**Hand-over note: electric linear actuator for hopper gates**

I visited a builder of feed wagons and compact loaders. They are dropping hydraulics on their battery machines and need an electric linear actuator, a motor-driven rod that pushes and pulls between two pins, to work the discharge gate. They expect to take 20,000 a year across their range.

**Fit**
- Stroke 300 mm. It must stop by itself at both ends.
- Existing half-inch (12.7 mm) pins. The forks are 31 mm wide inside at the rod end and 26 mm at the rear.
- Pin centres at most 550 mm apart with the rod in.
- Body at most 85 mm wide and 165 mm high.
- At most 8.5 kg, as one fitter holds it overhead while fitting the pins.
- The brackets do nothing to stop the rod from turning.

**Work**
- Push and pull 1,500 N at 50 mm/s or more, at 20% duty.
- Gate shut, rod in, power off: bulk and jolts push on the rod with up to 15,000 N. It must not creep.
- 48 V battery. The branch allows 5 A while running.
- The machine sends only two weak signals, "out" and "in". There is no room for a separate control box.
- With a flat battery the driver must move the gate with the 6 mm hexagon key from the tool kit, at no more than 2 N m, against the full 1,500 N.

**Surroundings**
- Outdoors, with mud, dust and vibration, -30 to +70 °C. IP67 at rest.
- Cables get torn off. A mechanic must be able to change them on the machine without opening the sealed inside. They have to leave toward the rear pin.

**Price**
The customer compares us with a cylinder, valve and hoses. We need a factory cost of about 230 euros.

# The design

## Two loads that differ by ten

The actuator moves 1,500 N but holds 15,000 N. The large load only pushes, at rest, with the rod in. So the path from pin to pin is sized for 15 kN, while motor and gears see only the moving load.

Output at 50 mm/s is 1,500 × 0.05 = 75 W. The branch gives 48 × 5 = 240 W.

## Where the motor goes and how the screw is held

| Choice | Taken | Alternative | Why it loses |
|---|---|---|---|
| Motor place | above the tube | behind the screw | 490 + 108 = 598 mm between pins; limit 550 |
| | | beside the tube | 58 + 52 = 110 mm wide; limit 85 |
| Screw | ball screw, about 90% efficient | sliding screw fine enough to lock itself, about 35% | 75 / (0.35 × 0.9 gears × 0.81 motor) = 294 W, or 6.1 A; limit 5 |
| Holding | wrap spring on the screw | magnetic brake on the motor | holding torque loads the fine gears, and the hand drive needs a separate release |
| Reduction | two gear pairs | one pair | with the motor clear of the tube (56 mm centres), 5.4:1 needs a 95 mm wheel; limit 85 |
| Tube | aluminium profile | same section in steel | adds 1.5 kg to 7.5 kg; limit 8.5 |

## From 4,000 rpm to 61 mm/s

The screw is 16 × 5. The pairs have 18/60 and 19/31 teeth, together 5.44:1. At 4,000 rpm the rod moves at 4,000 / 5.44 × 5 / 60 = 61 mm/s.

The screw needs 1,500 × 0.005 / (2π × 0.9) = 1.33 N m, plus 0.2 for brake drag. Through gears of 90% that is 0.31 N m at the motor, which is rated 0.42 N m at 25% duty and 4.5 A. A brushed motor needs only a simple bridge, which serves the cost.

The idler shaft ends in a hexagon socket behind a sealed plug. By hand it takes 1.53 × 19/31 / 0.95 = 1.0 N m plus 60/18 = 3.3 times the motor's own friction. One turn gives 3.1 mm, so a full stroke is 98 turns.

## A brake that the load tightens

A ball screw runs backwards: 15 kN puts 15,000 × 0.005 / 2π = 11.9 N m on it, losses ignored. A coil of 3 × 1.6 mm flat wire, 11.7 turns, sits in a fixed 48 mm sleeve and is 0.3 mm larger when free.

- Preload torque: 2 × 206,000 × 3.6 × 0.3 / 45² = 220 N mm.
- At a greased friction of 0.07 the turns multiply this by e^(2π × 11.7 × 0.07), about 170, which gives 37 N m.

When the load turns the screw, a lobe on the hub pushes a tang and opens the coil against the sleeve. When the motor turns the output gear, its claw winds the coil smaller and carries the hub round. The hand drive enters ahead of the claw, so it frees the brake in the same way.

## 15 kN from pin to pin, past the castings

The push runs through front adapter, rod, ball nut, screw, washers, hub, bearings and rear adapter.

- Rod: the nut's flats leave 152 mm² of contact at its rear face, so about 100 MPa; 304 yields at about 205.
- Ball screw: 29.9 kN static rating.
- Screw shoulder on its washer: 86 mm², 174 MPa, somewhat more where the ball groove runs out. The washers are therefore hardened.
- Bearings: one 7301 carries the push. 0.26 × 15 = 3.9 kN against a static rating of 5.

The rear cover is only clamped to the rear adapter, so this push bypasses it.

The nut reacts the same 11.9 N m. An acetal guide on its flats runs in the tube's track, so the brackets need not stop the rod from turning.

## Keeping water out while the rod breathes

The moving rod displaces 716 mm² × 61 mm/s = 2.6 l/min. A membrane vent rated 4 l/min at 70 mbar passes that at about 46 mbar. Gaskets 1.6 mm thick are squeezed to 1.2 by metal lands or a rebate. A two-lip wiper seals the rod.

The cords plug into a wet bay behind a snap-on panel, with a wall between it and the dry inside. They run to the rear in grooves on top. The control board stands inside the hood. A magnet on the nut guide trips a Hall switch at each end, and hard stops lie 4 mm beyond.

## Materials and processes at 20,000 a year

| Piece | Material | Process | What it asks of the shape |
|---|---|---|---|
| Housing, rear cover, front cap | zinc | die cast, mill seats, powder coat | draft, 3 mm walls, cored bosses |
| Motor plate | aluminium A380 | die cast, mill | bores reached from few sides |
| Cover tube | aluminium 6063-T6 | extrude, saw, tap, anodise | track, screw ports and board slot in one section |
| Rod | stainless 304 tube | saw, bore, thread, grind, crimp | wall for an M26 thread |
| Adapters | stainless 303 | turn, cross drill | thread reliefs on the rear one |
| Bearing housing | steel C45 | turn, mill flats | thread relief |
| Gears, brake hub | sintered steel | press, harden | few levels |
| Idler shaft | steel C45 | turn, mill, broach, harden, grind | chip room under the socket |
| Brake sleeve | 100Cr6 | turn, knurl, harden, grind | lead-in chamfers |
| Brake spring | spring steel | coil, harden, grind | bend radius at the tangs |
| Front panel | ASA | mould | draft, even wall |
| Guides, rod bush | acetal | mould; turn the bush's fits | draft |
| Override plug | PA6-GF30 | mould | cored thread |
| Gaskets | NBR | die cut | flat outline |

The cost aim decides the castings: zinc dies outlast aluminium ones several times. The motor plate is the exception. It grips the brake sleeve with 0.09 mm of interference. A 100 K rise takes 0.054 of that in aluminium but 0.081 in zinc.

Bought: ball screw and nut, motor, bearings, bronze bushes, wiper, vent, sockets, cords, magnet and fasteners.

## Building the drive outside its case

1. Press sleeve and bushes home, and fit motor and boards to the motor plate.
2. Put guides and rod on the screw, set the front adapter's hole square and crimp it.
3. Stack plate, brake, gears and bearings on the screw, then add the rear adapter and rear cover. This drive can be tested alone, with the rod held from turning.
4. Screw the tube to the housing from inside, and fit sockets and vent.
5. Slide the drive in and close the cover.
6. Fit front cap, override plug, cords and panel.

## Check against the brief

| Target | Verdict |
|---|---|
| 300 mm stroke, stops itself | Stroke met: 300. Stopping not shown: the Hall switches and the circuit that cuts the motor aren't in the model yet; run-on within the 4 mm to the hard stops to be tested |
| Half-inch pins, forks 31 and 26 | Met: holes 12.8; ends 30.2 and 25.4 wide |
| Pins ≤ 550 mm, rod in | Met: 490 |
| Body ≤ 85 × 165 mm | Met: 76.2 × 147.5 |
| ≤ 8.5 kg | Met: 7.5 |
| No outside restraint on the rod | Met in layout: nut guide in the track. 11.9 N m puts about 190 N on each of four guide ends, or 380 N if only two bear; the acetal's creep under that at 70 °C is to be worked out |
| 1,500 N at ≥ 50 mm/s | Met by calculation: 61 mm/s |
| ≤ 5 A running | Met by calculation: under 4.5 |
| 20% duty | Motor rated for 25%; heat in the closed hood to be tested |
| Hold 15 kN, power off | To be tested: 37 N m against 11.9, if friction is 0.07 |
| Hand drive ≤ 2 N m | To be tested, above all cold: 1.0 plus 3.3 times motor friction. The key doesn't fit the plug's cross slot, so the plug needs a 6 mm hexagon too |
| Two weak signals, no control box | Met in layout: board inside; its circuit isn't part of this program |
| Cords changed outside the seal, leaving rearward | Met: plugs in the wet bay, open grooves to the rear |
| IP67, -30 to +70 °C, vibration | To be tested |
| 230 euros | Not costed, which is due before dies are ordered. Served by zinc castings, sintered gears, rolled screw and brushed motor |

Weak spots:
- The brake lives on friction. Below about 0.055 it slips at 15 kN, so the grease must hold no MoS2 or PTFE. If the test shows slip, the coil needs more turns.
- The pushed tang carries the whole torque, some 630 N near its bend. Its bending stress must be worked out, and the wire thickened if need be, before it goes into the same test.
- Fully out, guide and bush span only 52 mm, so their play lets the front pin move about 1.9 mm to each side. A longer span would cost pin distance, of which 60 mm is free; the builder must say whether the gate needs it.
- The hard stops have no buffers. If the outer switch fails, the board must hold the motor to its rated current. The rated torque then presses (0.42 × 5.44 × 0.9 - 0.2) × 0.9 × 2π / 0.005 = 2,100 N on the stop, through cap, tube, housing and rear cover. The impact before that is to be worked out from the motor's inertia, then tested; buffers must go in if the parts can't take it.
- Changing the wiper means taking off the front cap.

design.py (build123d, millimetres) builds the pieces and their assembly, and ends with product, the parts list, where each made piece names the folder of its shop programs. Its other words: bodies: what moves as one, the first standing still; joins: how the copies of a body hold; joints: a tree, each at 0 in the pose drawn; holds_by: the pair that keeps a setting, or hand, or load; stops: copies that meet at the end of a range; couples: gears, screws, belts and cables; order: each copy with the way it comes from, and how far; show: about six seconds of the product at work; stands: false if it is held, hung or bolted down; mounted: what a wall, door or bench holds; set: formed after fitting; yearly: how many are made in a year; spec: the ratings, loads, sizes and flows of such a product; harnesses: wires and cables with their ends, holds and runs, cut to length; fills: oil, gas, sand, potting or vacuum in a vessel, not drawn. Part 1 of 2:

FILE: design.py
"""Electric linear actuator: 48 V, 1.7 kN, 300 mm stroke, ball screw with a wrap spring brake."""
from functools import cache
from math import acos, atan2, cos, degrees, hypot, pi, radians, sin, sqrt, tan

from build123d import *

# Pieces are drawn with X across, Y up from the screw's axis and Z along it, rearward from the housing's seam.

# Housing and rear cover
WIDE, TOP, BOTTOM = 76.2, 109, -38.5
WAIST_Y, SIDE_R, CROWN_R, FALL = 35, 650, 125, 1.4  # barrelled sides; a crowned top that falls toward the nose
WALL, FACE_WALL, PANEL_T, DRAFT, GASKET, SQUEEZED = 3, 4, 2, 0.5, 1.6, 1.2  # the gaskets are cold-flexible NBR sheet, true to 0.1
FACE_Z, HOOD_Y = -41, 22.5  # the face that takes the tube; underside of the hood
NOSE_Z, NOSE_Y, NOSE_R, NOSE_LEAN, NOSE_ROUND = -179, 40, 140, 12, 14
BAND, BAND_DEEP, EDGE = 18, 3.5, 2  # bevelled band round the tube; bevel round the sides
BACK_Z, BACK_Y, BACK_R, BACK_ROUND = 47, -20, 900, 17
SCREW_M, SCREW_THREAD, PLATE_M, PLATE_THREAD, BOARD_M, SMALL_THREAD = 5, 14, 4, 12, 3, 7.5
BOSS_D, BOSS_Z, SEAT_Z = 42, 55.5, 48  # boss for the rear adapter
COVER_SCREWS = [(side * x, y, z) for x, y, z in ((29.5, 93.5, 33.5), (33, 21.5, 43.5)) for side in (1, -1)]
CABLE_D, GROOVE_X, GROOVE_Y = 7, 26.5, 103.5
CORD_D, GRIP_GAP, GRIP_R, GRIP_ZS = 6.9, 6.2, 1.3, (-123.5, -101, -40, -16.5)  # pairs of ribs in the grooves pinch the cords
BAY_Z, BAY_X, BAY_Y = -151, 27, 52  # plug bay behind the front panel
PANEL_Y, PANEL_X, RIB_W, RIB_PITCH = 49.5, 29, 19, 4.2
CATCH_Y, CATCH_Z, CATCH_X, CATCH_D, CATCH_W, CATCH_RUN, HOOK_W = 74, -157, 28.1, 16, 3, 1, 5  # milled nicks for the panel's hooks
DIVE_R, DIVE_LEAN, DIVE_RUN, PLUG_NECK, PLUG_AXIS = 26, 14, 12, 8, 8.5  # the cables' bend down to their plugs
SOCKET_BORE, VENT_M, VENT_XY, PORT_L = 14.5, 12, (0, 86), 7
SOCKET_FLANGE, SOCKET_RING_Z, EAR, EAR_T = 18, 4, 11.5, 2  # a screwed ear holds each socket and sets its angle
RECESS_D, RECESS_Z, PLUG_D, PLUG_H, PLUG_DOME = 26, 36, 23, 4.5, 1  # the plug over the manual override
PLUG_M, PLUG_L, PLUG_GLAND_D, PLUG_GLAND = 16, 8, 20, 1.2

# Cover tube, front cap, rod
STROKE, OVERRUN = 300, 4
TUBE_W, TUBE_TOP, TUBE_BOTTOM, TUBE_R = 58, 21.5, -27, 5
RIDGE_W, RIDGE_ROOT, RIDGE_Y = 30, 28, 26.5
PORT_X, PORT_YS = 24, (17, -19)
TUBE_WALL, PORT_BOSS, PORT_REACH, PORT_M, PORT_CORE, PORT_THREAD = 3, 4.5, 9, 5, 4.2, 15
PORTS = [(side * PORT_X, y) for y in PORT_YS for side in (1, -1)]
TRACK_X, TRACK_TOP, TRACK_BOTTOM = PORT_X - PORT_BOSS, TUBE_TOP - TUBE_WALL, TUBE_BOTTOM + TUBE_WALL
SLOT_W, SLOT_Y, SLOT_H = 23, 22, 2  # for the limit board
CAP_Z, CAP_L, CAP_DOME, CAP_SEAT = -365, 24, 130, 17.5
TUBE_Z, TUBE_L = CAP_Z + SQUEEZED, FACE_Z - CAP_Z - 2 * SQUEEZED
ROD_D, HEAD_L, HEAD_PIN = 30.2, 19.5, 10.9
ROD_BORE, ROD_SEAT, ROD_THREAD, ROD_L = 24, 24.5, 11, 343.5
CRIMP_FROM, CRIMP_TO, CRIMP_DEEP, CRIMP_JAWS = 3, 11, 0.9, 8  # the dents of the crimp
PIN_D = 12.8  # both adapters take a 1/2 inch pin
SHANK_L, SHANK_D = 18, ROD_SEAT - 0.06
RING_Z, RING_D, RELIEF_W = 12.5, 21.3, 3  # groove for an O-ring 21 x 2; thread reliefs
STUB_D, STUB_PIN, STUB_END = 25.4, 21.6, 13.4
SEAL_D, SEAL_L, BUSH_L, BUSH_FLANGE, FLANGE_T = 38.1, 6.4, 14, 47, 3

# Screw and its bearings
SCREW_D, LEAD, JOURNAL_D, TIP_D = 16, 5, 12, 10
PLATE_Z, PLATE_T = -20, 4
NUT_D, NUT_L, NUT_FLATS, COLLAR_L, NOSE_M, NOSE_L = 36, 37, 28, 35, 26, 10
NUT_Z, SHOE_W, SHOE_PLAY, BUSH_PLAY = PLATE_Z - OVERRUN, 3, 0.15, 0.25
ROD_Z = NUT_Z - NUT_L
TIP_Z, TIP_GUIDE_L = ROD_Z - NOSE_L - STROKE - OVERRUN - 1, 3
BEARING_D, BEARING_W, BEARING_Z = 37, 12, 15.5  # 7301: one alone holds 19 kN at rest
CUP_M, CUP_D, CUP_FLATS, CUP_FLATS_Z, CUP_BORE, CUP_LIP, CUP_END = 42, 52, 50, 3, 29, 4, 12
PILOT_D, PILOT_BORE, GLAND_D, GLAND_DEEP, REAR_M, REAR_NUT_AF, REAR_NUT_L = 30, 30.04, 35, 1.5, 28, 36, 7
LOCK_Z, NUT_ROOM_D, NUT_ROOM_L = BEARING_Z + 2 * BEARING_W, 22, 7.8
JOURNAL_END = LOCK_Z + NUT_ROOM_L - 0.8
NECK_Z, NECK_END, THREAD_END, STUB_Z = BEARING_Z + 1, BEARING_Z + CUP_END + 1, BOSS_Z + REAR_NUT_L + 1.5, BOSS_Z + STUB_PIN + STUB_END
WASHER_D, WASHER_T, HUB_D, HUB_PLAY, HUB_BORE = 22, 2.5, 20, 0.12, 12.02
HUB_Z, HUB_L = PLATE_Z + WASHER_T, BEARING_Z - PLATE_Z - 2 * WASHER_T  # between two washers; the front one stops the ball nut

DRUM_D, SLEEVE_D, SLEEVE_FIT, SLEEVE_Z, SLEEVE_L = 48, 54, 54.09, -17, 21.4
WIRE_W, WIRE_T, COIL_PITCH, COILS, TANG_ANGLE, TANG_BEND, TANG_L = 3, 1.6, 1.65, 12, 60, 3, 6
COIL_R, COIL_WRAP, FREE_GROWTH = (DRUM_D - WIRE_W) / 2, 360 * COILS - 2 * TANG_ANGLE, 0.3
CLAW_D, LOBE_D, CLAW_L, LOST_MOTION = 38, 41, 21.8, 15  # lobe and claw stand so many degrees clear of the idle tang

# Gears and motor: 60/18 x 31/19 = 5.4, so 4,000 to 4,650 rpm give 61 to 71 mm/s
FINE, PINION_TEETH, PINION_SHIFT, WHEEL_TEETH = 0.6, 18, 0.4, 60  # the profile shift thickens the pinion's roots and rim
COARSE, IDLER_TEETH, OUTPUT_TEETH = 2, 19, 31
PINION_W, WHEEL_W, IDLER_W, OUTPUT_W, PINION_PLAY = 9, 10, 12, 6, 0.05
IDLER_X, MOTOR_X = 10, 5
IDLER = (IDLER_X, sqrt((COARSE * (IDLER_TEETH + OUTPUT_TEETH) / 2) ** 2 - IDLER_X**2))
MOTOR = (MOTOR_X, IDLER[1] + sqrt((FINE * ((PINION_TEETH + WHEEL_TEETH) / 2 + PINION_SHIFT)) ** 2 - (MOTOR_X - IDLER_X) ** 2))
OUTPUT_Z, WHEEL_Z, PINION_Z = 5, -10.8, -11
SHAFT_D, SHAFT_Z, SHAFT_L, HEX_AF, HEX_DEEP = 10, -18.5, 44, 6.1, 7
IDLER_SHAFT, IDLER_BORE = SHAFT_D - 0.03, SHAFT_D - 0.05
SCREW_KEY, IDLER_KEY = (4, 20, 2.5, 1.8), (3, 16, 1.8, 1.4)  # DIN 6885: width, length, depth in shaft and hub
IDLER_KEY_Z, SCREW_KEY_Z = WHEEL_Z + (WHEEL_W + IDLER_W) / 2, HUB_Z + HUB_L / 2
LOBE_Z = OUTPUT_Z - CLAW_L - HUB_Z
BUSH_D, BUSH_SEAT, BUSH_T, END_PLAY = 16, 5, 3, 0.2
FRONT_BUSH_Z, REAR_BUSH_Z = WHEEL_Z - END_PLAY - BUSH_T, WHEEL_Z + WHEEL_W + IDLER_W + END_PLAY + BUSH_T
MOTOR_D, MOTOR_L, MOTOR_PILOT, MOTOR_BORE, MOTOR_SHAFT, MOTOR_FLAT, MOTOR_PCD = 52, 108, 22, 22.03, 6, 2.5, 38
MOTOR_SCREWS = [(MOTOR[0] + side * MOTOR_PCD / 2, MOTOR[1]) for side in (1, -1)]
PLATE_SCREWS, DOWELS = [(25, 28), (-25, 28), (-14, 96)], [(26.3, -30), (-26.3, -30)]
DOWEL_D, DOWEL_PRESS, DOWEL_SLIP, DOWEL_CLEAR, DOWEL_L, DOWEL_Z = 6, 5.98, 6.03, 6.1, 40, -29  # in cover, motor plate and housing

PCB_T, PCB_R = 1.6, 1
BOARD_X, BOARD_Y, BOARD_Z, BOARD_L, BOARD_H, BOARD_SLOT = -22.2, 33, -5, 123, 53, 9  # its back, lower edge and rear edge
BOARD_HOLES = [(6, 7), (6, 47)]
BOARD_PLUGS = {"power": (101.5, 8), "signal": (89, 5), "limit": (89, 12.3), "motor": (42, 9), "encoder": (15, 8)}
CLAMP_XY, CLAMP_Z, CLAMP_W, CLAMP_BORE, CLAMP_T, CLAMP_ARM = (15.3, 26.3), -29, 7, 6.4, 1, 11  # a P-clip holds the sockets' leads
LIMIT_W, LIMIT_Y, LIMIT_Z, LIMIT_L, LIMIT_PLUG, LIMIT_HOLE = 22.4, SLOT_Y + PCB_T, -20.5, 320, 12.5, (8, 6)
LIMIT_SCREW, LUG_W = (LIMIT_HOLE[1] - LIMIT_W / 2, LIMIT_Y, LIMIT_Z - LIMIT_HOLE[0]), 7
MAGNET_D, MAGNET_L, MAGNET_X, MAGNET_Y, TRIP = 4, 3, 5, 15.3, 4.2  # south pole up; a Hall switch trips TRIP before the magnet is under it
MAGNET_Z = ROD_Z + COLLAR_L - END_PLAY - MAGNET_D / 2

LOW = (Align.CENTER, Align.CENTER, Align.MIN)
CUT = Mode.SUBTRACT
SLOPE = tan(radians(DRAFT))
DIVE_Z = BAY_Z - PLUG_AXIS + DIVE_R
DIVE_Y = GROOVE_Y + DIVE_Z * tan(radians(FALL))
SOCKETS = [(side * (GROOVE_X - (DIVE_R + DIVE_RUN) * sin(radians(DIVE_LEAN))), DIVE_Y - (DIVE_R + DIVE_RUN) * cos(radians(DIVE_LEAN))) for side in (1, -1)]
SOCKET_TURNS = [180 - DIVE_LEAN, DIVE_LEAN]  # the way that each ear points, square to its cord
EARS = [(x + EAR * cos(radians(turn)), y + EAR * sin(radians(turn))) for (x, y), turn in zip(SOCKETS, SOCKET_TURNS)]


# ---------------------------------------------------------------- features
def rounds(places, d, z0, z1, draft=0, mode=Mode.ADD):
    """Bosses or holes along Z: d across at z0, widening by draft toward z1."""
    ends = sorted([(z0, d / 2), (z1, d / 2 + abs(z1 - z0) * tan(radians(draft)))])
    with Locations(*[(p[0], p[1], ends[0][0]) for p in places]):
        if draft:
            Cone(ends[0][1], ends[1][1], abs(z1 - z0), align=LOW, mode=mode)
        else:
            Cylinder(d / 2, abs(z1 - z0), align=LOW, mode=mode)


def pad(x0, x1, y0, y1, z0, z1, draft=DRAFT, r=1, mode=Mode.ADD):
    """A round-cornered pad or pocket along Z, widening by draft toward z1."""
    with BuildSketch(mode=Mode.PRIVATE) as start:
        RectangleRounded(abs(x1 - x0), y1 - y0, r)
    grow = abs(z1 - z0) * tan(radians(draft))
    with BuildSketch(mode=Mode.PRIVATE) as end:
        RectangleRounded(abs(x1 - x0) + 2 * grow, y1 - y0 + 2 * grow, max(r + grow, 0.3))
    loft([s.sketch.moved(Pos((x0 + x1) / 2, (y0 + y1) / 2, z)) for s, z in ((start, z0), (end, z1))], ruled=True, mode=mode)


def drilled(places, d, z0, z1):
    """Blind holes from z0 to z1 that end in the drill's point."""
    way = 1 if z1 > z0 else -1
    with Locations(*[(p[0], p[1]) for p in places]):
        with Locations(Location((0, 0, z1), (90 - 90 * way, 0, 0))):
            Cone(d / 2, 0, 0.3 * d, align=LOW, mode=CUT)
    rounds(places, d, z0, z1, mode=CUT)


def corners(places, r, z0, z1, draft=DRAFT):
    """Cuts round each place and out to the nearest corner: a recess in a piece, a boss in a room."""
    for x, y, *more in places:
        side, up = (1 if x > 0 else -1), (1 if y > 0 else -1)
        pad(x - side * r, x + side * 20, *sorted((y - up * r, y + up * 25)), z0, z1, draft, r, CUT)


def turned(*points, mode=Mode.ADD):
    """A body of revolution about Z from (diameter, z) points."""
    with BuildSketch(Plane.XZ, mode=Mode.PRIVATE) as half:
        Polygon(*[(d / 2, z) for d, z in points], align=None)
    revolve(half.sketch, Axis.Z, mode=mode)


def groove(d, floor, z):
    return [(d, z), (floor, z), (floor, z + RELIEF_W), (d, z + RELIEF_W)]


def polar(r, angle):
    return (r * cos(angle), r * sin(angle))


def teeth(module, count, shift=0):
    """The outline of an involute spur gear, 20 degrees, with a tooth on +X."""
    pitch = module * count / 2
    base, root, tip = pitch * cos(radians(20)), pitch + (shift - 1.25) * module, pitch + (shift + 1) * module
    involute = lambda r: tan(acos(base / r)) - acos(base / r)
    half = lambda r: (pi / 2 - 0.08 + 2 * shift * tan(radians(20))) / count + involute(pitch) - involute(r)  # thinned for backlash
    foot = max(base, root + 0.3 * module)
    side = [(r, half(r)) for r in (foot, pitch + shift * module, tip)]
    with BuildSketch(mode=Mode.PRIVATE) as gear:
        with BuildLine():
            for k in range(count):
                a, b = 2 * pi * k / count, 2 * pi * (k + 1) / count
                ThreePointArc(*[polar(r, a - h) for r, h in side])
                Line(polar(tip, a - half(tip)), polar(tip, a + half(tip)))
                ThreePointArc(*[polar(r, a + h) for r, h in side])
                ThreePointArc(polar(foot, a + half(foot)), polar(root, (a + b) / 2), polar(foot, b - half(foot)))
        make_face()
    return gear.sketch


# ---------------------------------------------------------------- housing
def flank(y):
    """Half the width of the case at its seam."""
    return WIDE / 2 - (y - WAIST_Y) ** 2 / (2 * SIDE_R)


def case_outline(inset=0, rise=0):
    shoulder = TOP + rise - CROWN_R + sqrt(CROWN_R**2 - flank(GROOVE_Y) ** 2)
    with BuildSketch(mode=Mode.PRIVATE) as outline:
        with BuildLine():
            for s in (1, -1):
                ThreePointArc(*[(s * flank(y), y) for y in (BOTTOM, WAIST_Y, shoulder)])
            ThreePointArc((flank(shoulder), shoulder), (0, TOP + rise), (-flank(shoulder), shoulder))
            Line((flank(BOTTOM), BOTTOM), (-flank(BOTTOM), BOTTOM))
        make_face()
        if inset:
            offset(amount=-inset, kind=Kind.INTERSECTION)
    return outline.sketch


def side_edges(part):
    """The edges round the two barrelled sides, all but the seam."""
    sides = [f for f in part.faces() if abs(f.normal_at().X) > 0.95]
    return [e for f in sides for e in f.edges() if abs(e.center().Z) > 2]


@cache
def hood_form(inset=0):
    """The housing's outer form, or the same so much further in."""
    radius = lambda y, lean: NOSE_R - inset - abs(y - NOSE_Y) * tan(radians(lean))
    axis_z = NOSE_Z + NOSE_R
    with BuildPart() as form:
        add(mirror(Solid.extrude_taper(case_outline(inset, 3).face(), (0, 0, 10 - NOSE_Z), DRAFT), Plane.XY, mode=Mode.PRIVATE))
        with Locations((0, TOP - CROWN_R, 0)):
            Cylinder(CROWN_R - inset, -3 * NOSE_Z, rotation=(-FALL, 0, -90), mode=Mode.INTERSECT)
        with BuildSketch(Plane.ZY):  # the nose leans back, and is tucked in below its crease
            Polygon((axis_z, -40), (axis_z + radius(-40, 4), -40), (axis_z + radius(NOSE_Y, 0), NOSE_Y), (axis_z + radius(120, NOSE_LEAN), 120), (axis_z, 120), align=None)
        revolve(axis=Axis((0, 0, axis_z), (0, 1, 0)), mode=Mode.INTERSECT)
        fillet(form.edges().filter_by(lambda e: e.center().Z < BAY_Z and abs(e.center().X) < 1).sort_by(Axis.Y)[-1], NOSE_ROUND - inset)
        if not inset:
            chamfer(side_edges(form.part), EDGE)
    return form.part


def under_hood(y, z, r, half_width):
    """The room under the hood and ahead of the gear case."""
    with BuildPart() as room:
        with BuildSketch(Plane.ZY):
            Polygon((z, -50), (z, y), (z - 160, y + 160 * SLOPE), (z - 160, -50), align=None)
            if r:
                fillet(vertices().group_by(Axis.X)[-1].sort_by(Axis.Y)[-1], r)
        extrude(amount=half_width, both=True)
    return room.part


def band(inset):
    """What the bevelled band takes off both sides and the bottom of the gear case."""
    rise = BAND_DEEP / BAND
    side = Pos(WIDE / 2 - BAND_DEEP - inset - 0.4, HOOD_Y, FACE_Z) * Rot(0, 0, -3) * Rot(0, 0.6, 0)
    with BuildPart() as cut:
        for out in (-3, 2 * BAND):
            with BuildSketch(Plane(side * Plane.ZY.offset(-out * rise).location)):
                with Locations((-110, -60)):
                    RectangleRounded(220 + 2 * out, 120 + 2 * out, 6 + out)
        loft(ruled=True)
        mirror(about=Plane.YZ)
        with BuildSketch(Plane.ZY):
            Polygon(*[(FACE_Z + BAND - run, BOTTOM + inset + 0.2 + run * rise) for run in (-20, 30)], (FACE_Z + BAND - 30, BOTTOM - 10), align=None)
        extrude(amount=WIDE, both=True)
    return cut.part


def panel_outline(gap):
    """The front panel's outline, as a prism from the bay's wall forward."""
    with BuildPart() as prism:
        with BuildSketch(Plane.XY.offset(BAY_Z - 0.3 + gap)):
            Polygon(*[(s * (PANEL_X - 0.3 + gap + up * 0.028), PANEL_Y + 0.3 - gap + up) for s, up in ((-1, 0), (1, 0), (1, 70), (-1, 70))], align=None)
            fillet(vertices().group_by(Axis.Y)[0], 8 + gap)
        extrude(amount=-40, taper=-1)
    return prism.part


def groove_plane(side):
    return Plane((side * GROOVE_X, GROOVE_Y, 0), (1, 0, 0), (0, tan(radians(FALL)), 1))


@cache
def cable_grooves():
    with BuildPart() as dip:  # at the front the groove dips toward its plug
        with BuildSketch(Plane.ZX.offset(DIVE_Y - DIVE_R / 2 - 2)):
            with Locations((DIVE_Z - DIVE_R / 2 + 2, GROOVE_X - 1.2)):
                RectangleRounded(DIVE_R - 3, CABLE_D + 1.6, 1)
        extrude(amount=DIVE_R + 4, taper=-1.5)
        with Locations((GROOVE_X, DIVE_Y - DIVE_R, DIVE_Z + 1)):
            Cylinder(DIVE_R - CABLE_D / 2 - 0.3, 2 * CABLE_D, rotation=(0, 90, 0), mode=CUT)
    with BuildPart() as grooves:
        with BuildSketch(groove_plane(1).offset(2)):
            add(groove_section())
        extrude(amount=BAY_Z + 4)
        add(dip.part)
        with BuildSketch(Plane.ZX.offset(COVER_SCREWS[0][1] - 1.5)):  # a slot under the cable cores out the screw's long boss
            with Locations((DIVE_Z - 15, GROOVE_X + 1.6)):
                RectangleRounded(-DIVE_Z - 7, 2.8, 1, align=(Align.MIN, Align.CENTER))
        extrude(amount=13, taper=-2)
        with Locations(*[(GROOVE_X + s * (GRIP_GAP / 2 + GRIP_R), GROOVE_Y, z) for s in (1, -1) for z in GRIP_ZS]):
            Cone(GRIP_R + 0.3, GRIP_R - 0.3, 34, rotation=(-90, 0, 0), mode=CUT)
        mirror(about=Plane.YZ)
    return grooves.part


def groove_section():
    with BuildSketch(mode=Mode.PRIVATE) as groove:
        with BuildLine():
            Polyline((-CABLE_D / 2, 0), (-CABLE_D / 2 - 0.4, 16), (CABLE_D / 2 + 0.4, 16), (CABLE_D / 2, 0))
            ThreePointArc((CABLE_D / 2, 0), (0, -CABLE_D / 2), (-CABLE_D / 2, 0))
        make_face()
    return groove.sketch


@cache
def housing_room():
    """The dry inside of the housing, less its ribs and bosses."""
    inner_z, far = FACE_Z + FACE_WALL, NOSE_Z - 2
    with BuildPart() as room:
        add(hood_form(WALL))
        add(under_hood(HOOD_Y + WALL, inner_z, 0, WIDE), mode=CUT)
        add(band(WALL), mode=CUT)
        pad(-RIDGE_W / 2 - 4, RIDGE_W / 2 + 4, 0, RIDGE_Y + 0.8 + WALL, inner_z, far, r=4, mode=CUT)
        pad(-BAY_X - 2.4, BAY_X + 2.4, BAY_Y - WALL, 130, BAY_Z + WALL, far, 1.2, 7, CUT)
        corners(COVER_SCREWS[:2], 4.5, 0, far)
        rounds(COVER_SCREWS[2:], 9, 0, far, DRAFT, CUT)
        for side in (1, -1):  # under the grooves and their dips
            with Locations(groove_plane(side).location * Pos(0, 0, 1) * Rot(0, 180 + side * 0.8, 0)):
                Cylinder(CABLE_D / 2 + WALL - 0.3, -BAY_Z, align=LOW, mode=CUT)
            pad(side * 17.8, side * WIDE, DIVE_Y - 7.5, 120, DIVE_Z + 3.8, far, 1.5, 3, CUT)
            pad(side * 18, side * WIDE, DIVE_Y - 14, 120, DIVE_Z - 5, far, 2, 5, CUT)
            pad(side * 18, side * WIDE, CATCH_Y - 4, 120, BAY_Z + WALL, far, 2, 2, CUT)
        corners(DOWELS, 5, PLATE_Z - 0.5, inner_z - 2, 2)
        rounds(SOCKETS, SOCKET_BORE + 5.5, BAY_Z + PORT_L, BAY_Z, 3, CUT)
        rounds(EARS, 2.5 * BOARD_M, BAY_Z + SMALL_THREAD + 5, BAY_Z, 2, CUT)
        rounds([VENT_XY], VENT_M + 6, BAY_Z + PORT_L, BAY_Z, 3, CUT)
        rounds([CLAMP_XY], CLAMP_W, CLAMP_Z, inner_z - 1, 1.5, CUT)
        slot_z, slot_x = BOARD_Z - BOARD_L, BOARD_X - PCB_T / 2  # a slotted rib with a funnel takes the board's front corner
        pad(slot_x - 2.8, slot_x + 2.8, HOOD_Y, BOARD_Y + 4, slot_z + BOARD_SLOT, far, mode=CUT)
        pad(slot_x, -RIDGE_W / 2, HOOD_Y, RIDGE_Y + 3.3, slot_z + BOARD_SLOT, far, mode=CUT)
        for start, draft in ((-0.7, 2), (BOARD_SLOT - 5, 14)):
            pad(slot_x - 0.95, slot_x + 0.95, BOARD_Y - 0.3, BOARD_Y + 7, slot_z + start, slot_z + BOARD_SLOT + 0.5, draft, 0.4)
    return room.part


def tube_seat(z, way):
    """Four lugs centre the cover tube, and four lands take the screws' force off its gasket."""
    x = TUBE_W / 2 - TUBE_WALL - 0.25
    for side in (1, -1):
        for y, inward in zip(PORT_YS, (-1, 1)):
            span = lambda near, far: sorted((y + inward * near, y + inward * far))
            pad(side * (TRACK_X + 0.3), side * x, *span(0.3, PORT_REACH + 0.6), z, z + way * SQUEEZED, -2, 0.5)
            pad(side * (x - 1.5), side * x, *span(PORT_REACH + 0.25, PORT_REACH + 3.25), z, z + way * 3.5, -2, 0.6)
    rounds(PORTS, PORT_M + 0.9, z, z + way * SQUEEZED, 2, CUT)


def passage(gap):
    """The way for the nut guide and the limit board through the housing's face and the gaskets."""
    with BuildSketch(mode=Mode.PRIVATE) as way:
        with Locations((0, TRACK_BOTTOM - gap)):
            Rectangle(2 * (TRACK_X + gap), TRACK_TOP - TRACK_BOTTOM + 2 * gap, align=(Align.CENTER, Align.MIN))
        Rectangle(SLOT_W + 2 * gap, SLOT_Y + SLOT_H + gap, align=(Align.CENTER, Align.MIN))
        fillet(vertices(), 0.5)
    return way.sketch


@cache
def housing_casting():
    with BuildPart() as seam:  # a fine line down the middle of the nose
        with Locations((0, 0, NOSE_Z)):
            Box(0.6, 2 * PANEL_Y, 10)
        add(hood_form().moved(Pos(0, 0, -0.2)), mode=Mode.INTERSECT)
    with BuildPart() as housing:
        add([hood_form(), seam.part])
        add(under_hood(HOOD_Y, FACE_Z, 6, WIDE), mode=CUT)
        add(under_hood(HOOD_Y, FACE_Z, 0, TUBE_W / 2 + 0.7), mode=CUT)
        add(band(0), mode=CUT)
        pad(-RIDGE_W / 2 - 0.8, RIDGE_W / 2 + 0.8, 0, RIDGE_Y + 0.8, FACE_Z, NOSE_Z - 2, mode=CUT)  # tunnel for the tube's ridge
        add(housing_room(), mode=CUT)
        add(panel_outline(0.3) - hood_form(PANEL_T), mode=CUT)
        pad(-BAY_X, BAY_X, BAY_Y, 130, BAY_Z, NOSE_Z - 2, 1, 6, CUT)
        add(cable_grooves(), mode=CUT)
        extrude(passage(0.2).moved(Pos(0, 0, FACE_Z + FACE_WALL)), -FACE_WALL, taper=1.5, mode=CUT)
        rounds(PORTS, 5.5, FACE_Z, FACE_Z + FACE_WALL, 2, CUT)
        rounds(COVER_SCREWS, SCREW_M - 1.2, 0, -SCREW_THREAD - 5, -1.3, CUT)
        rounds(DOWELS, DOWEL_D - 0.7, PLATE_Z, FACE_Z + FACE_WALL + 1, -1.5, CUT)
        rounds(SOCKETS, SOCKET_BORE + 1, BAY_Z, BAY_Z + 2, -20, CUT)  # lead-ins for the O-rings
        tube_seat(FACE_Z, -1)
    return housing.part


def make_housing():
    with BuildPart() as housing:
        add(housing_casting())
        rounds(COVER_SCREWS, SCREW_M, 0, -SCREW_THREAD, mode=CUT)
        drilled(COVER_SCREWS, SCREW_M - 0.8, 0, -SCREW_THREAD - 3)
        drilled(DOWELS, DOWEL_CLEAR, PLATE_Z, DOWEL_Z - 2.5)
        rounds(SOCKETS, SOCKET_BORE, BAY_Z, BAY_Z + PORT_L, mode=CUT)
        for places, z, way in ((EARS, BAY_Z, 1), ([CLAMP_XY], CLAMP_Z, -1)):
            rounds(places, BOARD_M, z, z + way * SMALL_THREAD, mode=CUT)
            drilled(places, BOARD_M - 0.5, z, z + way * (SMALL_THREAD + 2))
        rounds([VENT_XY], VENT_M, BAY_Z, BAY_Z + PORT_L, mode=CUT)
        with BuildSketch(Plane.XY.offset(CATCH_Z)):
            with Locations(*[(s * (CATCH_X - CATCH_D / 2), CATCH_Y) for s in (1, -1)]):
                SlotCenterToCenter(CATCH_RUN, CATCH_D, rotation=90)
        extrude(amount=CATCH_W, mode=CUT)
    return housing.part


def make_front_panel():
    with BuildPart() as ribs:  # grip ribs that form an arrow
        with BuildSketch(Plane.XY.offset(BAY_Z)):
            with Locations(*[(0, PANEL_Y + 8 + RIB_PITCH * k) for k in range(3)]):
                Rectangle(RIB_W, 2)
            Polygon((-10.5, PANEL_Y + 19.5), (10.5, PANEL_Y + 19.5), (0, PANEL_Y + 25), align=None)
        extrude(amount=-40)
        add(hood_form().moved(Pos(0, 0, -0.6)), mode=Mode.INTERSECT)
        add(hood_form(PANEL_T / 2), mode=CUT)
    with BuildPart() as hooks:  # their sloped faces let go when the panel is pried
        x, z = BAY_X, CATCH_Z + 0.05
        with BuildSketch(Plane.XZ.offset(-CATCH_Y)):
            Polygon((x - 1.7, NOSE_Z), (x + 0.25, NOSE_Z), (x, z), (x + 0.8, z + 0.55), (x + 0.75, z + 0.9), (x - 0.3, z + 2.8), (x - 1.3, z + 2.8), align=None)
        extrude(amount=HOOK_W / 2, both=True)
        mirror(about=Plane.YZ)
        add(hood_form(PANEL_T / 2), mode=Mode.INTERSECT)
    with BuildPart() as panel:
        add(hood_form())
        add(panel_outline(0), mode=Mode.INTERSECT)
        add(hood_form(PANEL_T), mode=CUT)
        add([ribs.part, hooks.part])
        pad(-4.5, 4.5, PANEL_Y - 3, PANEL_Y + 2.5, BAY_Z, NOSE_Z, 1, 2, CUT)  # pry notches
        with Locations((0, TOP, BAY_Z)):
            with Locations(Rot(90, 0, 0)):
                Cylinder(3, 12, mode=CUT)
    return panel.part


# ---------------------------------------------------------------- rear cover
@cache
def cover_form(inset=0):
    with BuildPart() as form:
        add(Solid.extrude_taper(case_outline(inset).face(), (0, 0, BOSS_Z), 0.7))
        with Locations(Location((0, BACK_Y, BACK_Z - BACK_R), (0, 90, 0))):
            Cylinder(BACK_R - inset, 2 * WIDE, mode=Mode.INTERSECT)
        fillet(form.edges().filter_by(lambda e: e.center().Z > 20 and abs(e.center().X) < 1), BACK_ROUND - inset)
        if not inset:
            chamfer(side_edges(form.part), EDGE)
    return form.part


@cache
def cover_room():
    """The inside of the rear cover, less its bosses."""
    with BuildPart() as room:
        add(cover_form(WALL))
        rounds([(0, 0)], CUP_M + 1, SEAT_Z, 0, 1)
        ribs = [(s * (flank(y) - WALL), y) for s in (1, -1) for y in (-17, 45, 68)] + [(s * 14, BOTTOM + WALL) for s in (1, -1)] + [(6, TOP - WALL)]
        rounds(ribs, 4, 0, BOSS_Z, DRAFT, CUT)  # their ends locate the gasket
        corners(COVER_SCREWS[:2] + DOWELS, 4.8, 0, BOSS_Z, 0.8)
        rounds(COVER_SCREWS[2:], 10, 0, BOSS_Z, 0.8, CUT)
        rounds(PLATE_SCREWS, 7.8, 0, BOSS_Z, DRAFT, CUT)
        rounds([((a[0] + b[0]) / 2, (a[1] + b[1]) / 2) for a, b in zip(PLATE_SCREWS, COVER_SCREWS[2:])], 4, 0, BOSS_Z, DRAFT, CUT)  # webs to the walls
        x, y = PLATE_SCREWS[2]
        pad(x - 1.2, x + 1.2, y + 3, TOP, 0, BOSS_Z, r=0.5, mode=CUT)
        rounds([(s * GROOVE_X, GROOVE_Y) for s in (1, -1)], CABLE_D + 2 * WALL, 0, BOSS_Z, 0.9, CUT)
        for x, y, z in COVER_SCREWS:  # behind the screw heads
            rounds([(x, y)], 16, z - WALL, BOSS_Z, 3, CUT)
        rounds([IDLER], BUSH_D + 6, REAR_BUSH_Z, BOSS_Z, 1.5, CUT)
        rounds([IDLER], RECESS_D + 2 * WALL, RECESS_Z - WALL - 1, BOSS_Z, 2, CUT)
    return room.part


@cache
def cover_casting():
    with BuildPart() as cover:
        add(cover_form())
        with BuildSketch(Plane.XZ):  # the adapter's boss blends into the back
            with BuildLine():
                Polyline((BOSS_D / 2 + 0.2, BOSS_Z - 3), (BOSS_D / 2, BOSS_Z), (0, BOSS_Z), (0, BACK_Z - 7), (BOSS_D / 2 + 10, BACK_Z - 7), (BOSS_D / 2 + 10, BACK_Z - 4))
                RadiusArc((BOSS_D / 2 + 10, BACK_Z - 4), (BOSS_D / 2 + 0.2, BOSS_Z - 3), 40)
            make_face()
        revolve(axis=Axis.Z)
        add(cover_room(), mode=CUT)
        for side in (1, -1):
            extrude(groove_section().moved(Pos(side * GROOVE_X, GROOVE_Y)), BACK_Z, dir=(0, 0, 1), taper=-DRAFT, mode=CUT)
        for x, y, z in COVER_SCREWS:  # the screws' pockets run out to the sides
            side = 1 if x > 0 else -1
            pad(x - side * 5.5, x + side * 20, y - 5.5, y + 5.5, z, BOSS_Z, 2, 5.4, CUT)
            rounds([(x, y)], 5.3, z / 2, z, 1, CUT)
            rounds([(x, y)], 5.3, z / 2, 0, 1, CUT)
        rounds([IDLER], RECESS_D, RECESS_Z, BOSS_Z, 2, CUT)
        rounds(DOWELS, DOWEL_D - 0.6, 0, BACK_Z - 9, -0.9, CUT)
    return cover.part


def gasket_window(play=0):
    """The inside of the cover gasket, where cover and housing meet metal on metal."""
    with BuildSketch(mode=Mode.PRIVATE) as window:
        add(case_outline(WALL + 0.2 + play))
        with Locations(*[(s * GROOVE_X, GROOVE_Y) for s in (1, -1)]):
            Circle(CABLE_D / 2 + WALL + 0.2 + play, mode=CUT)
    return window.sketch


def make_rear_cover():
    with BuildPart() as cover:
        add(cover_casting())
        with BuildSketch():  # the gasket's rebate sets its squeeze
            Rectangle(2 * WIDE, 3 * TOP)
            add(gasket_window(0.3), mode=CUT)
        extrude(amount=SQUEEZED, mode=CUT)
        rounds([(0, 0)], PILOT_BORE, SEAT_Z, BOSS_Z, mode=CUT)
        rounds([(0, 0)], GLAND_D, SEAT_Z, SEAT_Z + GLAND_DEEP, mode=CUT)  # O-ring 30 x 2
        rounds([IDLER], BUSH_D, REAR_BUSH_Z, REAR_BUSH_Z + BUSH_SEAT + 1, mode=CUT)
        rounds([IDLER], PLUG_M - 1.5, REAR_BUSH_Z, RECESS_Z, mode=CUT)
        rounds([IDLER], PLUG_M, RECESS_Z - PLUG_L - 3, RECESS_Z, mode=CUT)
        rounds([IDLER], PLUG_GLAND_D, RECESS_Z - PLUG_GLAND, RECESS_Z, mode=CUT)  # O-ring 16 x 1.5
        drilled(DOWELS, DOWEL_D - 0.2, 0, DOWEL_Z + DOWEL_L + 1.55)
        rounds(DOWELS, DOWEL_PRESS, 0, DOWEL_Z + DOWEL_L + 1, mode=CUT)
        rounds(PLATE_SCREWS, PLATE_M, 0, PLATE_THREAD, mode=CUT)
        drilled(PLATE_SCREWS, PLATE_M - 0.7, 0, PLATE_THREAD + 3)
    return cover.part


def make_cover_gasket():
    with BuildPart() as gasket:  # self-adhesive toward the cover
        with BuildSketch():
            add(case_outline())
            chamfer(vertices(), EDGE)
            add(gasket_window(), mode=CUT)
            with Locations(*[(s * GROOVE_X, GROOVE_Y) for s in (1, -1)]):
                add(groove_section(), mode=CUT)
            with Locations(*[(x, y) for x, y, z in COVER_SCREWS]):
                Circle(2.55, mode=CUT)
        extrude(amount=GASKET)
    return gasket.part


def make_override_plug():
    with BuildPart() as plug:
        with BuildSketch(Plane.XZ):  # its head is slightly domed
            with BuildLine():
                Polyline((0, PLUG_H), (0, 0), (PLUG_D / 2, 0), (PLUG_D / 2 - 0.2, PLUG_H - PLUG_DOME))
                TangentArc((0, PLUG_H), (PLUG_D / 2 - 0.2, PLUG_H - PLUG_DOME), tangent=(1, 0))
            make_face()
        revolve(axis=Axis.Z)
        rounds([(0, 0)], PLUG_M, 0, -PLUG_L)
        rounds([(0, 0)], PLUG_M - 5, 0, -PLUG_L, 1, CUT)
        pad(-4, 4, -0.8, 0.8, PLUG_H - 2.3, PLUG_H, 4, 0.4, CUT)
        pad(-0.8, 0.8, -4, 4, PLUG_H - 2.3, PLUG_H, 4, 0.4, CUT)
    return plug.part


# ---------------------------------------------------------------- tube, cap and rod
def tube_outline():
    with BuildSketch(mode=Mode.PRIVATE) as outline:
        with Locations((0, (TUBE_TOP + TUBE_BOTTOM) / 2)):
            RectangleRounded(TUBE_W, TUBE_TOP - TUBE_BOTTOM, TUBE_R)
        Polygon((-RIDGE_ROOT / 2, TUBE_TOP), (RIDGE_ROOT / 2, TUBE_TOP), (RIDGE_W / 2, RIDGE_Y), (-RIDGE_W / 2, RIDGE_Y), align=None)  # dovetail ridge
        fillet(vertices().filter_by(lambda v: abs(v.X) <= RIDGE_W / 2), 0.8)
    return outline.sketch


def tube_section(port_d):
    with BuildSketch(mode=Mode.PRIVATE) as inside:
        for width, y0, y1 in ((2 * TRACK_X, TRACK_BOTTOM, TRACK_TOP), (TUBE_W - 2 * TUBE_WALL, PORT_YS[1] + PORT_REACH, PORT_YS[0] - PORT_REACH),
                              (SLOT_W - 4, 0, SLOT_Y), (SLOT_W, SLOT_Y, SLOT_Y + SLOT_H)):
            with Locations((0, (y0 + y1) / 2)):
                Rectangle(width, y1 - y0)
        fillet(vertices(), 0.4)
    with BuildSketch(mode=Mode.PRIVATE) as section:
        add(tube_outline())
        add(inside.sketch, mode=CUT)
        with Locations(*PORTS):
            Circle(port_d / 2, mode=CUT)
    return section.sketch


def make_cover_tube():
    with BuildPart() as tube:
        extrude(tube_section(PORT_CORE), TUBE_L)
        rounds(PORTS, PORT_M, 0, PORT_THREAD, mode=CUT)
        rounds(PORTS, PORT_M, TUBE_L, TUBE_L - PORT_THREAD, mode=CUT)
    return tube.part


def make_tube_gasket():
    with BuildPart() as gasket:
        with BuildSketch():  # it runs outside the screws and the lands
            add(tube_section(PORT_M + 0.1))
            add(passage(0.4), mode=CUT)  # room to spread
            with Locations((0, sum(PORT_YS) / 2)):
                Rectangle(TUBE_W - 2 * TUBE_WALL, PORT_YS[0] - PORT_YS[1], mode=CUT)
        extrude(amount=GASKET)
    return gasket.part


@cache
def cap_casting():
    with BuildPart() as cap:  # its rear face lies on z = 0
        extrude(tube_outline(), -CAP_L, taper=0.6)
        with Locations(Location((0, 0, CAP_DOME - CAP_L), (90, 0, 0))):
            Sphere(CAP_DOME, rotation=(0, 0, 90), mode=Mode.INTERSECT)
        corners(PORTS, 5.4, -CAP_SEAT, -CAP_L, 3)  # the screws' corners are recessed
        rounds(PORTS, 5.3, -CAP_SEAT / 2, 0, 1.5, CUT)
        rounds(PORTS, 5.3, -CAP_SEAT / 2, -CAP_SEAT, 1.5, CUT)
        for start, span in ((-52, 93), (-115, 50), (139, 93), (68, 44)):  # cored round the bore
            with BuildSketch():
                SlotArc(CenterArc((0, 0), SEAL_D / 2 + 3.7, start, span, mode=Mode.PRIVATE), 3)
            extrude(amount=-15.5, taper=1.5, mode=CUT)
        rounds([(s * 17.3, -22.2) for s in (1, -1)], 2.4, -14, 0, 1.6, CUT)
        rounds([(0, 0)], ROD_D + 0.8, -BUSH_L - SEAL_L, -CAP_L, 3, CUT)
        tube_seat(0, 1)
        rounds([(0, 0)], BUSH_FLANGE + 1.2, -FLANGE_T, SQUEEZED, 4, CUT)
    return cap.part


def make_front_cap():
    with BuildPart() as cap:
        add(cap_casting())
        rounds([(0, 0)], SEAL_D, 0, -BUSH_L - SEAL_L, mode=CUT)
    return cap.part


def make_rod_bush():
    with BuildPart() as bush:  # the tube's end holds its flange in the cap
        seat, bore, end = SEAL_D + 0.08, ROD_D + BUSH_PLAY, 0.2 - BUSH_L
        turned((bore + 1, 0), (BUSH_FLANGE, 0), (BUSH_FLANGE, -FLANGE_T), (seat, -FLANGE_T), (seat, end + 1), (seat - 1, end), (bore, end), (bore, -0.5))
    return bush.part


def rod_blank():
    with BuildPart() as rod:  # its rear end lies on z = 0
        turned((ROD_D, 0), (ROD_D, 0.5 - ROD_L), (ROD_D - 1, -ROD_L), (ROD_SEAT + 0.8, -ROD_L), (ROD_SEAT, 1.2 - ROD_L), (ROD_SEAT, SHANK_L + 0.5 - ROD_L),
               (ROD_BORE, SHANK_L + 1.5 - ROD_L), (ROD_BORE, -ROD_THREAD - RELIEF_W), *groove(NOSE_M, NOSE_M + 0.3, -ROD_THREAD - RELIEF_W)[1:], (NOSE_M, 0))
    return rod.part


def crimp(d):
    """The neck that the crimping jaws leave on a diameter."""
    return [(d, CRIMP_FROM), (d - 2 * CRIMP_DEEP, CRIMP_FROM + 1.5), (d - 2 * CRIMP_DEEP, CRIMP_TO - 2.5), (d, CRIMP_TO)]


def make_rod():
    with BuildPart() as neck:
        turned(*crimp(ROD_D), (ROD_D + 2, CRIMP_TO), (ROD_D + 2, CRIMP_FROM))
        with PolarLocations(ROD_D / 2, CRIMP_JAWS):  # ridges stay between the jaws
            Box(1.6, 1.6, 3 * CRIMP_TO, rotation=(0, 0, 45), mode=CUT)
    with BuildPart() as rod:
        add(rod_blank())
        add(neck.part.moved(Pos(0, 0, -ROD_L)), mode=CUT)
        turned(*[(d, z - ROD_L) for d, z in crimp(ROD_SEAT)])
    return rod.part


def make_front_adapter():
    with BuildPart() as adapter:  # its shoulder lies on z = 0
        turned((0, -HEAD_L), (ROD_D - 1.6, -HEAD_L), (ROD_D, 0.8 - HEAD_L), (ROD_D, -0.3), (ROD_D - 0.6, 0), (SHANK_D, 0), *crimp(SHANK_D), *groove(SHANK_D, RING_D, RING_Z),
               (SHANK_D, SHANK_L - 1.4), (SHANK_D - 1.6, SHANK_L), (0, SHANK_L))
        with Locations((0, 0, HEAD_PIN - HEAD_L)):
            Cylinder(PIN_D / 2, 2 * ROD_D, rotation=(0, 90, 0), mode=CUT)
    return adapter.part


def make_nut_guide():
    """Four bars lie on the ball nut's four flats, and their eight ends run in the tube's track."""
    length, bar = COLLAR_L - END_PLAY, (NUT_FLATS + 0.1 + SHOE_W) / 2
    with BuildPart() as guide:  # its rear face lies on z = 0; it is widest there, farthest from the bush
        for s in (bar, -bar):
            pad(s - SHOE_W / 2, s + SHOE_W / 2, TRACK_BOTTOM + SHOE_PLAY, TRACK_TOP - SHOE_PLAY, 0, -length, -DRAFT, 0.7)
            pad(SHOE_PLAY - TRACK_X, TRACK_X - SHOE_PLAY, s - SHOE_W / 2, s + SHOE_W / 2, 0, -length, -DRAFT, 0.7)
        x, top = MAGNET_D / 2 + 0.1, MAGNET_Y + MAGNET_L + 0.15
        pad(MAGNET_X - x - 1.4, MAGNET_X + x + 1.4, bar, top + 1.4, 0, -MAGNET_D - 2, -1)
        pad(MAGNET_X - x, MAGNET_X + x, MAGNET_Y, top, -MAGNET_D - 0.1, 0, 0.7, 0.3, CUT)  # the nut's head shuts the magnet in
    return guide.part


def make_tip_guide():
    with BuildPart() as guide:
        rounds([(0, 0)], ROD_BORE - 0.6, 0, TIP_GUIDE_L, -1)
        rounds([(0, 0)], TIP_D - 0.1, 0, TIP_GUIDE_L, mode=CUT)
        rounds([polar(ROD_BORE / 2, radians(angle)) for angle in range(30, 360, 60)], 7, 0, TIP_GUIDE_L, 1, CUT)  # air passes here
    return guide.part


# ---------------------------------------------------------------- thrust path
def make_bearing_housing():
    with BuildPart() as cup:  # screwed over the rear adapter, its lip clamps the outer rings on z = 0
        turned((CUP_BORE, -CUP_LIP), (CUP_D - 1, -CUP_LIP), (CUP_D, 0.5 - CUP_LIP), (CUP_D, CUP_END - 0.5), (CUP_D - 1, CUP_END), (CUP_M + 0.4, CUP_END), (CUP_M, CUP_END - 0.2),
               *groove(CUP_M, CUP_M + 0.4, 0)[:0:-1], (CUP_BORE, 0))
        with Locations((0, 0, CUP_FLATS_Z)), PolarLocations(CUP_FLATS / 2, 2):  # for a spanner
            Box(CUP_D, CUP_D, CUP_END, align=(Align.MIN, Align.CENTER, Align.MIN), mode=CUT)
    return cup.part


def make_rear_adapter():
    with BuildPart() as adapter:  # both bearings sit in its neck
        turned((0, LOCK_Z + NUT_ROOM_L), (NUT_ROOM_D, LOCK_Z + NUT_ROOM_L), (NUT_ROOM_D, LOCK_Z), (BEARING_D, LOCK_Z), (BEARING_D, NECK_Z + 0.6), (BEARING_D + 0.6, NECK_Z),
               (CUP_M - 2, NECK_Z), (CUP_M, NECK_Z + 1), *groove(CUP_M, CUP_M - 2, NECK_END),
               (CUP_M, SEAT_Z - 0.5), (CUP_M - 1, SEAT_Z), (PILOT_D, SEAT_Z), (PILOT_D, BOSS_Z - RELIEF_W - 0.8), *groove(PILOT_D - 0.8, REAR_M - 2.2, BOSS_Z - RELIEF_W)[:3],
               (REAR_M, BOSS_Z), (REAR_M, THREAD_END - 1.3), (STUB_D, THREAD_END), (STUB_D, STUB_Z - 0.8), (STUB_D - 1.6, STUB_Z), (0, STUB_Z))
        with Locations((0, 0, BOSS_Z + STUB_PIN)):
            Cylinder(PIN_D / 2, 2 * STUB_D, rotation=(0, 90, 0), mode=CUT)
    return adapter.part

# ---------------------------------------------------------------- motor plate, brake and gears
@cache
def plate_casting():
    with BuildPart() as plate:  # its posts seat on the rear cover, at z = 0
        with BuildSketch(Plane.XY.offset(PLATE_Z)):
            with Locations((BOARD_X + 1.5, 0)):
                Rectangle(24.5 - BOARD_X, BOARD_Y + BOARD_H, align=(Align.MIN, Align.MIN))
            with Locations(MOTOR):
                Circle(MOTOR_D / 2 + 0.5)
            for (x, y), width in [(p, 9.8) for p in DOWELS] + [(p, 9.4) for p in PLATE_SCREWS]:  # an arm to each post
                with Locations((x, y)):
                    Circle(width / 2)
                    Rectangle(hypot(x, y), width, rotation=degrees(atan2(-y, -x)), align=(Align.MIN, Align.CENTER))
        extrude(amount=PLATE_T, taper=1)
        rounds([(0, 0)], SLEEVE_D + 6.5, WHEEL_Z + WHEEL_W - 1, PLATE_Z, 1)  # it ends short of the idler gear
        rounds([(0, 0)], LOBE_D + 1.5, PLATE_Z, SLEEVE_Z, 2, CUT)
        rounds([IDLER], BUSH_D + 7, FRONT_BUSH_Z, PLATE_Z + 1, 2)
        rounds(DOWELS, 8.8, 0, PLATE_Z + 1, 1)
        rounds(PLATE_SCREWS, 8.2, 0, PLATE_Z + 1, 1)
        for along, up in BOARD_HOLES:  # lugs for the control board
            pad(BOARD_X - 0.6, BOARD_X + LUG_W, BOARD_Y + up - LUG_W / 2, BOARD_Y + up + LUG_W / 2, PLATE_Z, BOARD_Z - along + 4, -1, 1)
        x, y, z = LIMIT_SCREW  # and one for the limit board
        pad(x - LUG_W / 2 - 0.2, x + LUG_W / 2 + 0.2, y - 0.6, y + LUG_W + 0.2, PLATE_Z, z - 4, -1, 1)
        rounds(MOTOR_SCREWS, 4.4, PLATE_Z, PLATE_Z + PLATE_T, 2, CUT)
    return plate.part


def make_motor_plate():
    with BuildPart() as plate:
        add(plate_casting())
        rounds([(0, 0)], SLEEVE_D, SLEEVE_Z, 0, mode=CUT)
        rounds([IDLER], BUSH_D, PLATE_Z, FRONT_BUSH_Z, mode=CUT)
        rounds([MOTOR], MOTOR_BORE, PLATE_Z, PLATE_Z + PLATE_T, mode=CUT)
        rounds(DOWELS, DOWEL_SLIP, PLATE_Z, 0, mode=CUT)
        rounds(PLATE_SCREWS, PLATE_M + 0.5, PLATE_Z, 0, mode=CUT)
        with Locations(*[(BOARD_X, BOARD_Y + up, BOARD_Z - along) for along, up in BOARD_HOLES]):  # the boards' seats are milled square
            Box(2, LUG_W + 1, 30, align=(Align.MAX, Align.CENTER, Align.CENTER), mode=CUT)
            Cylinder(BOARD_M / 2, 2 * LUG_W + 1, rotation=(0, 90, 0), mode=CUT)
        with Locations(LIMIT_SCREW):
            Box(LUG_W + 2, 2, 2 * (PLATE_Z - LIMIT_SCREW[2]), align=(Align.CENTER, Align.MAX, Align.CENTER), mode=CUT)
            Cylinder(BOARD_M / 2, 2 * LUG_W + 1, rotation=(90, 0, 0), mode=CUT)
    return plate.part


def make_brake_sleeve():
    with BuildPart() as sleeve:  # knurled outside
        turned((DRUM_D, 0), (SLEEVE_FIT - 0.8, 0), (SLEEVE_FIT, 1), (SLEEVE_FIT, SLEEVE_L), (DRUM_D + 0.8, SLEEVE_L), (DRUM_D, SLEEVE_L - 0.4))
    return sleeve.part


def make_brake_spring():
    """Flat wire on edge, drawn as it sits in the sleeve; free, its ground coil is FREE_GROWTH larger."""
    height = COIL_PITCH * COIL_WRAP / 360
    with BuildPart() as spring:  # the wire's rolled edges are drawn sharp
        for angle, z, way in ((TANG_ANGLE, 0, -1), (-TANG_ANGLE, height, 1)):
            with BuildLine(Plane.XY.offset(z).rotated((0, 0, angle))) as tang:
                bend = JernArc((COIL_R, 0), (0, way), TANG_BEND, way * 90)
                Line(bend @ 1, bend @ 1 + (bend % 1) * TANG_L)
            with BuildSketch(Plane(tang.wire() @ 0, x_dir=(0, 0, 1), z_dir=tang.wire() % 0)):
                Rectangle(WIRE_T, WIRE_W)
            sweep(path=tang.wire())
        coil = Edge.make_helix(COIL_PITCH, height, COIL_R).moved(Rot(0, 0, TANG_ANGLE))
        with BuildSketch(Plane.XZ.rotated((0, 0, TANG_ANGLE))):
            with Locations((COIL_R, 0)):
                Rectangle(WIRE_W, WIRE_T)
        sweep(path=coil, is_frenet=True)
    return spring.part


def between_tangs(gap, d, short):
    """The sector between the spring's tangs, gap from their centre lines, and so many degrees short of the front one."""
    first, second = radians(-TANG_ANGLE), radians(TANG_ANGLE - short)
    middle = (first + second) / 2
    apex = Vector(polar((TANG_BEND + gap) / sin(second - middle), middle))
    with BuildSketch(mode=Mode.PRIVATE) as sector:
        Polygon(apex, *[apex + polar(DRUM_D, angle) for angle in (first, middle, second)], align=None)
        Circle(d / 2, mode=Mode.INTERSECT)
    return sector.sketch


def lobe():
    return between_tangs(WIRE_W / 2 + 0.04, LOBE_D, LOST_MOTION)


def keyed_bore(d, key, length, sunk, deep, stock=0):
    """A bore with a DIN 6885 keyway on +X."""
    with BuildSketch(mode=Mode.PRIVATE) as bore:
        Circle((d - stock) / 2)
        with Locations((d / 2 + deep - key / 2, 0)):
            RectangleRounded(key, key + 0.04, 0.2)
    return bore.sketch


def make_brake_hub():
    with BuildPart() as hub:  # its lobe opens the spring when the load turns the screw
        rounds([(0, 0)], HUB_D - HUB_PLAY, 0, HUB_L)
        extrude(lobe().moved(Pos(0, 0, LOBE_Z)), CLAW_L - END_PLAY)
        extrude(keyed_bore(HUB_BORE, *SCREW_KEY), HUB_L, mode=CUT)
    return hub.part


def claw(bore):
    with BuildSketch(mode=Mode.PRIVATE) as section:
        Circle(CLAW_D / 2)
        add(between_tangs(-WIRE_W / 2 - 0.04, DRUM_D, -LOST_MOTION), mode=CUT)
        Circle(bore / 2, mode=CUT)
    return section.sketch


def make_output_gear():
    with BuildPart() as gear:  # its claw winds the spring smaller when the motor turns
        extrude(teeth(COARSE, OUTPUT_TEETH), OUTPUT_W)
        extrude(claw(HUB_D), -CLAW_L)
        rounds([(0, 0)], HUB_D + 4, HUB_Z + HUB_L - OUTPUT_Z - END_PLAY, OUTPUT_W, 30)
        rounds([(0, 0)], HUB_D, 0, 2 * OUTPUT_W, mode=CUT)
    return gear.part


def idler(module, count, width):
    with BuildPart() as gear:
        extrude(teeth(module, count), width)
        extrude(keyed_bore(IDLER_BORE, *IDLER_KEY), width, mode=CUT)
    return gear.part


def make_idler_wheel():
    return idler(FINE, WHEEL_TEETH, WHEEL_W)


def make_idler_gear():
    return idler(COARSE, IDLER_TEETH, IDLER_W)


def motor_shaft_section(play):
    with BuildSketch(mode=Mode.PRIVATE) as section:
        Circle((MOTOR_SHAFT + play) / 2)
        with Locations((MOTOR_FLAT + play / 2, 0)):
            Rectangle(MOTOR_SHAFT, MOTOR_SHAFT, align=(Align.MIN, Align.CENTER), mode=CUT)
    return section.sketch


def make_pinion():
    with BuildPart() as pinion:  # the flat drives it, retaining compound keeps it on
        extrude(teeth(FINE, PINION_TEETH, PINION_SHIFT), PINION_W)
        extrude(motor_shaft_section(PINION_PLAY), PINION_W, mode=CUT)
    return pinion.part


def key_seat(d, z, width, length, sunk, deep):
    """A DIN 6885 keyway on +X of a shaft."""
    with BuildSketch(Plane.YZ.offset(d / 2 - sunk), mode=Mode.PRIVATE) as seat:
        with Locations((0, z)):
            SlotOverall(length, width, rotation=90)
    extrude(seat.sketch, width, mode=CUT)


def make_idler_shaft():
    with BuildPart() as shaft:  # the override socket takes a 6 mm hexagon key
        d = IDLER_SHAFT
        turned((0, 0), (d - 1, 0), (d, 0.5), (d, SHAFT_L - 0.5), (d - 1, SHAFT_L), (0, SHAFT_L))
        rounds([(0, 0)], HEX_AF, SHAFT_L, SHAFT_L - HEX_DEEP - 2, mode=CUT)
        with BuildSketch(Plane.XY.offset(SHAFT_L)):
            RegularPolygon(HEX_AF / 2, 6, major_radius=False)
        extrude(amount=-HEX_DEEP, mode=CUT)
        key_seat(SHAFT_D, IDLER_KEY_Z - SHAFT_Z, *IDLER_KEY)
    return shaft.part


# ---------------------------------------------------------------- boards
def board(length, width, holes):
    with BuildPart() as pcb:
        with BuildSketch():
            RectangleRounded(length, width, PCB_R, align=(Align.MIN, Align.MIN))
        extrude(amount=PCB_T)
        rounds(holes, 3.2, 0, PCB_T, mode=CUT)
    return pcb.part


def make_control_board():
    return board(BOARD_L, BOARD_H, [(BOARD_L - along, up) for along, up in BOARD_HOLES])


def make_limit_board():
    return board(LIMIT_L, LIMIT_W, [LIMIT_HOLE])
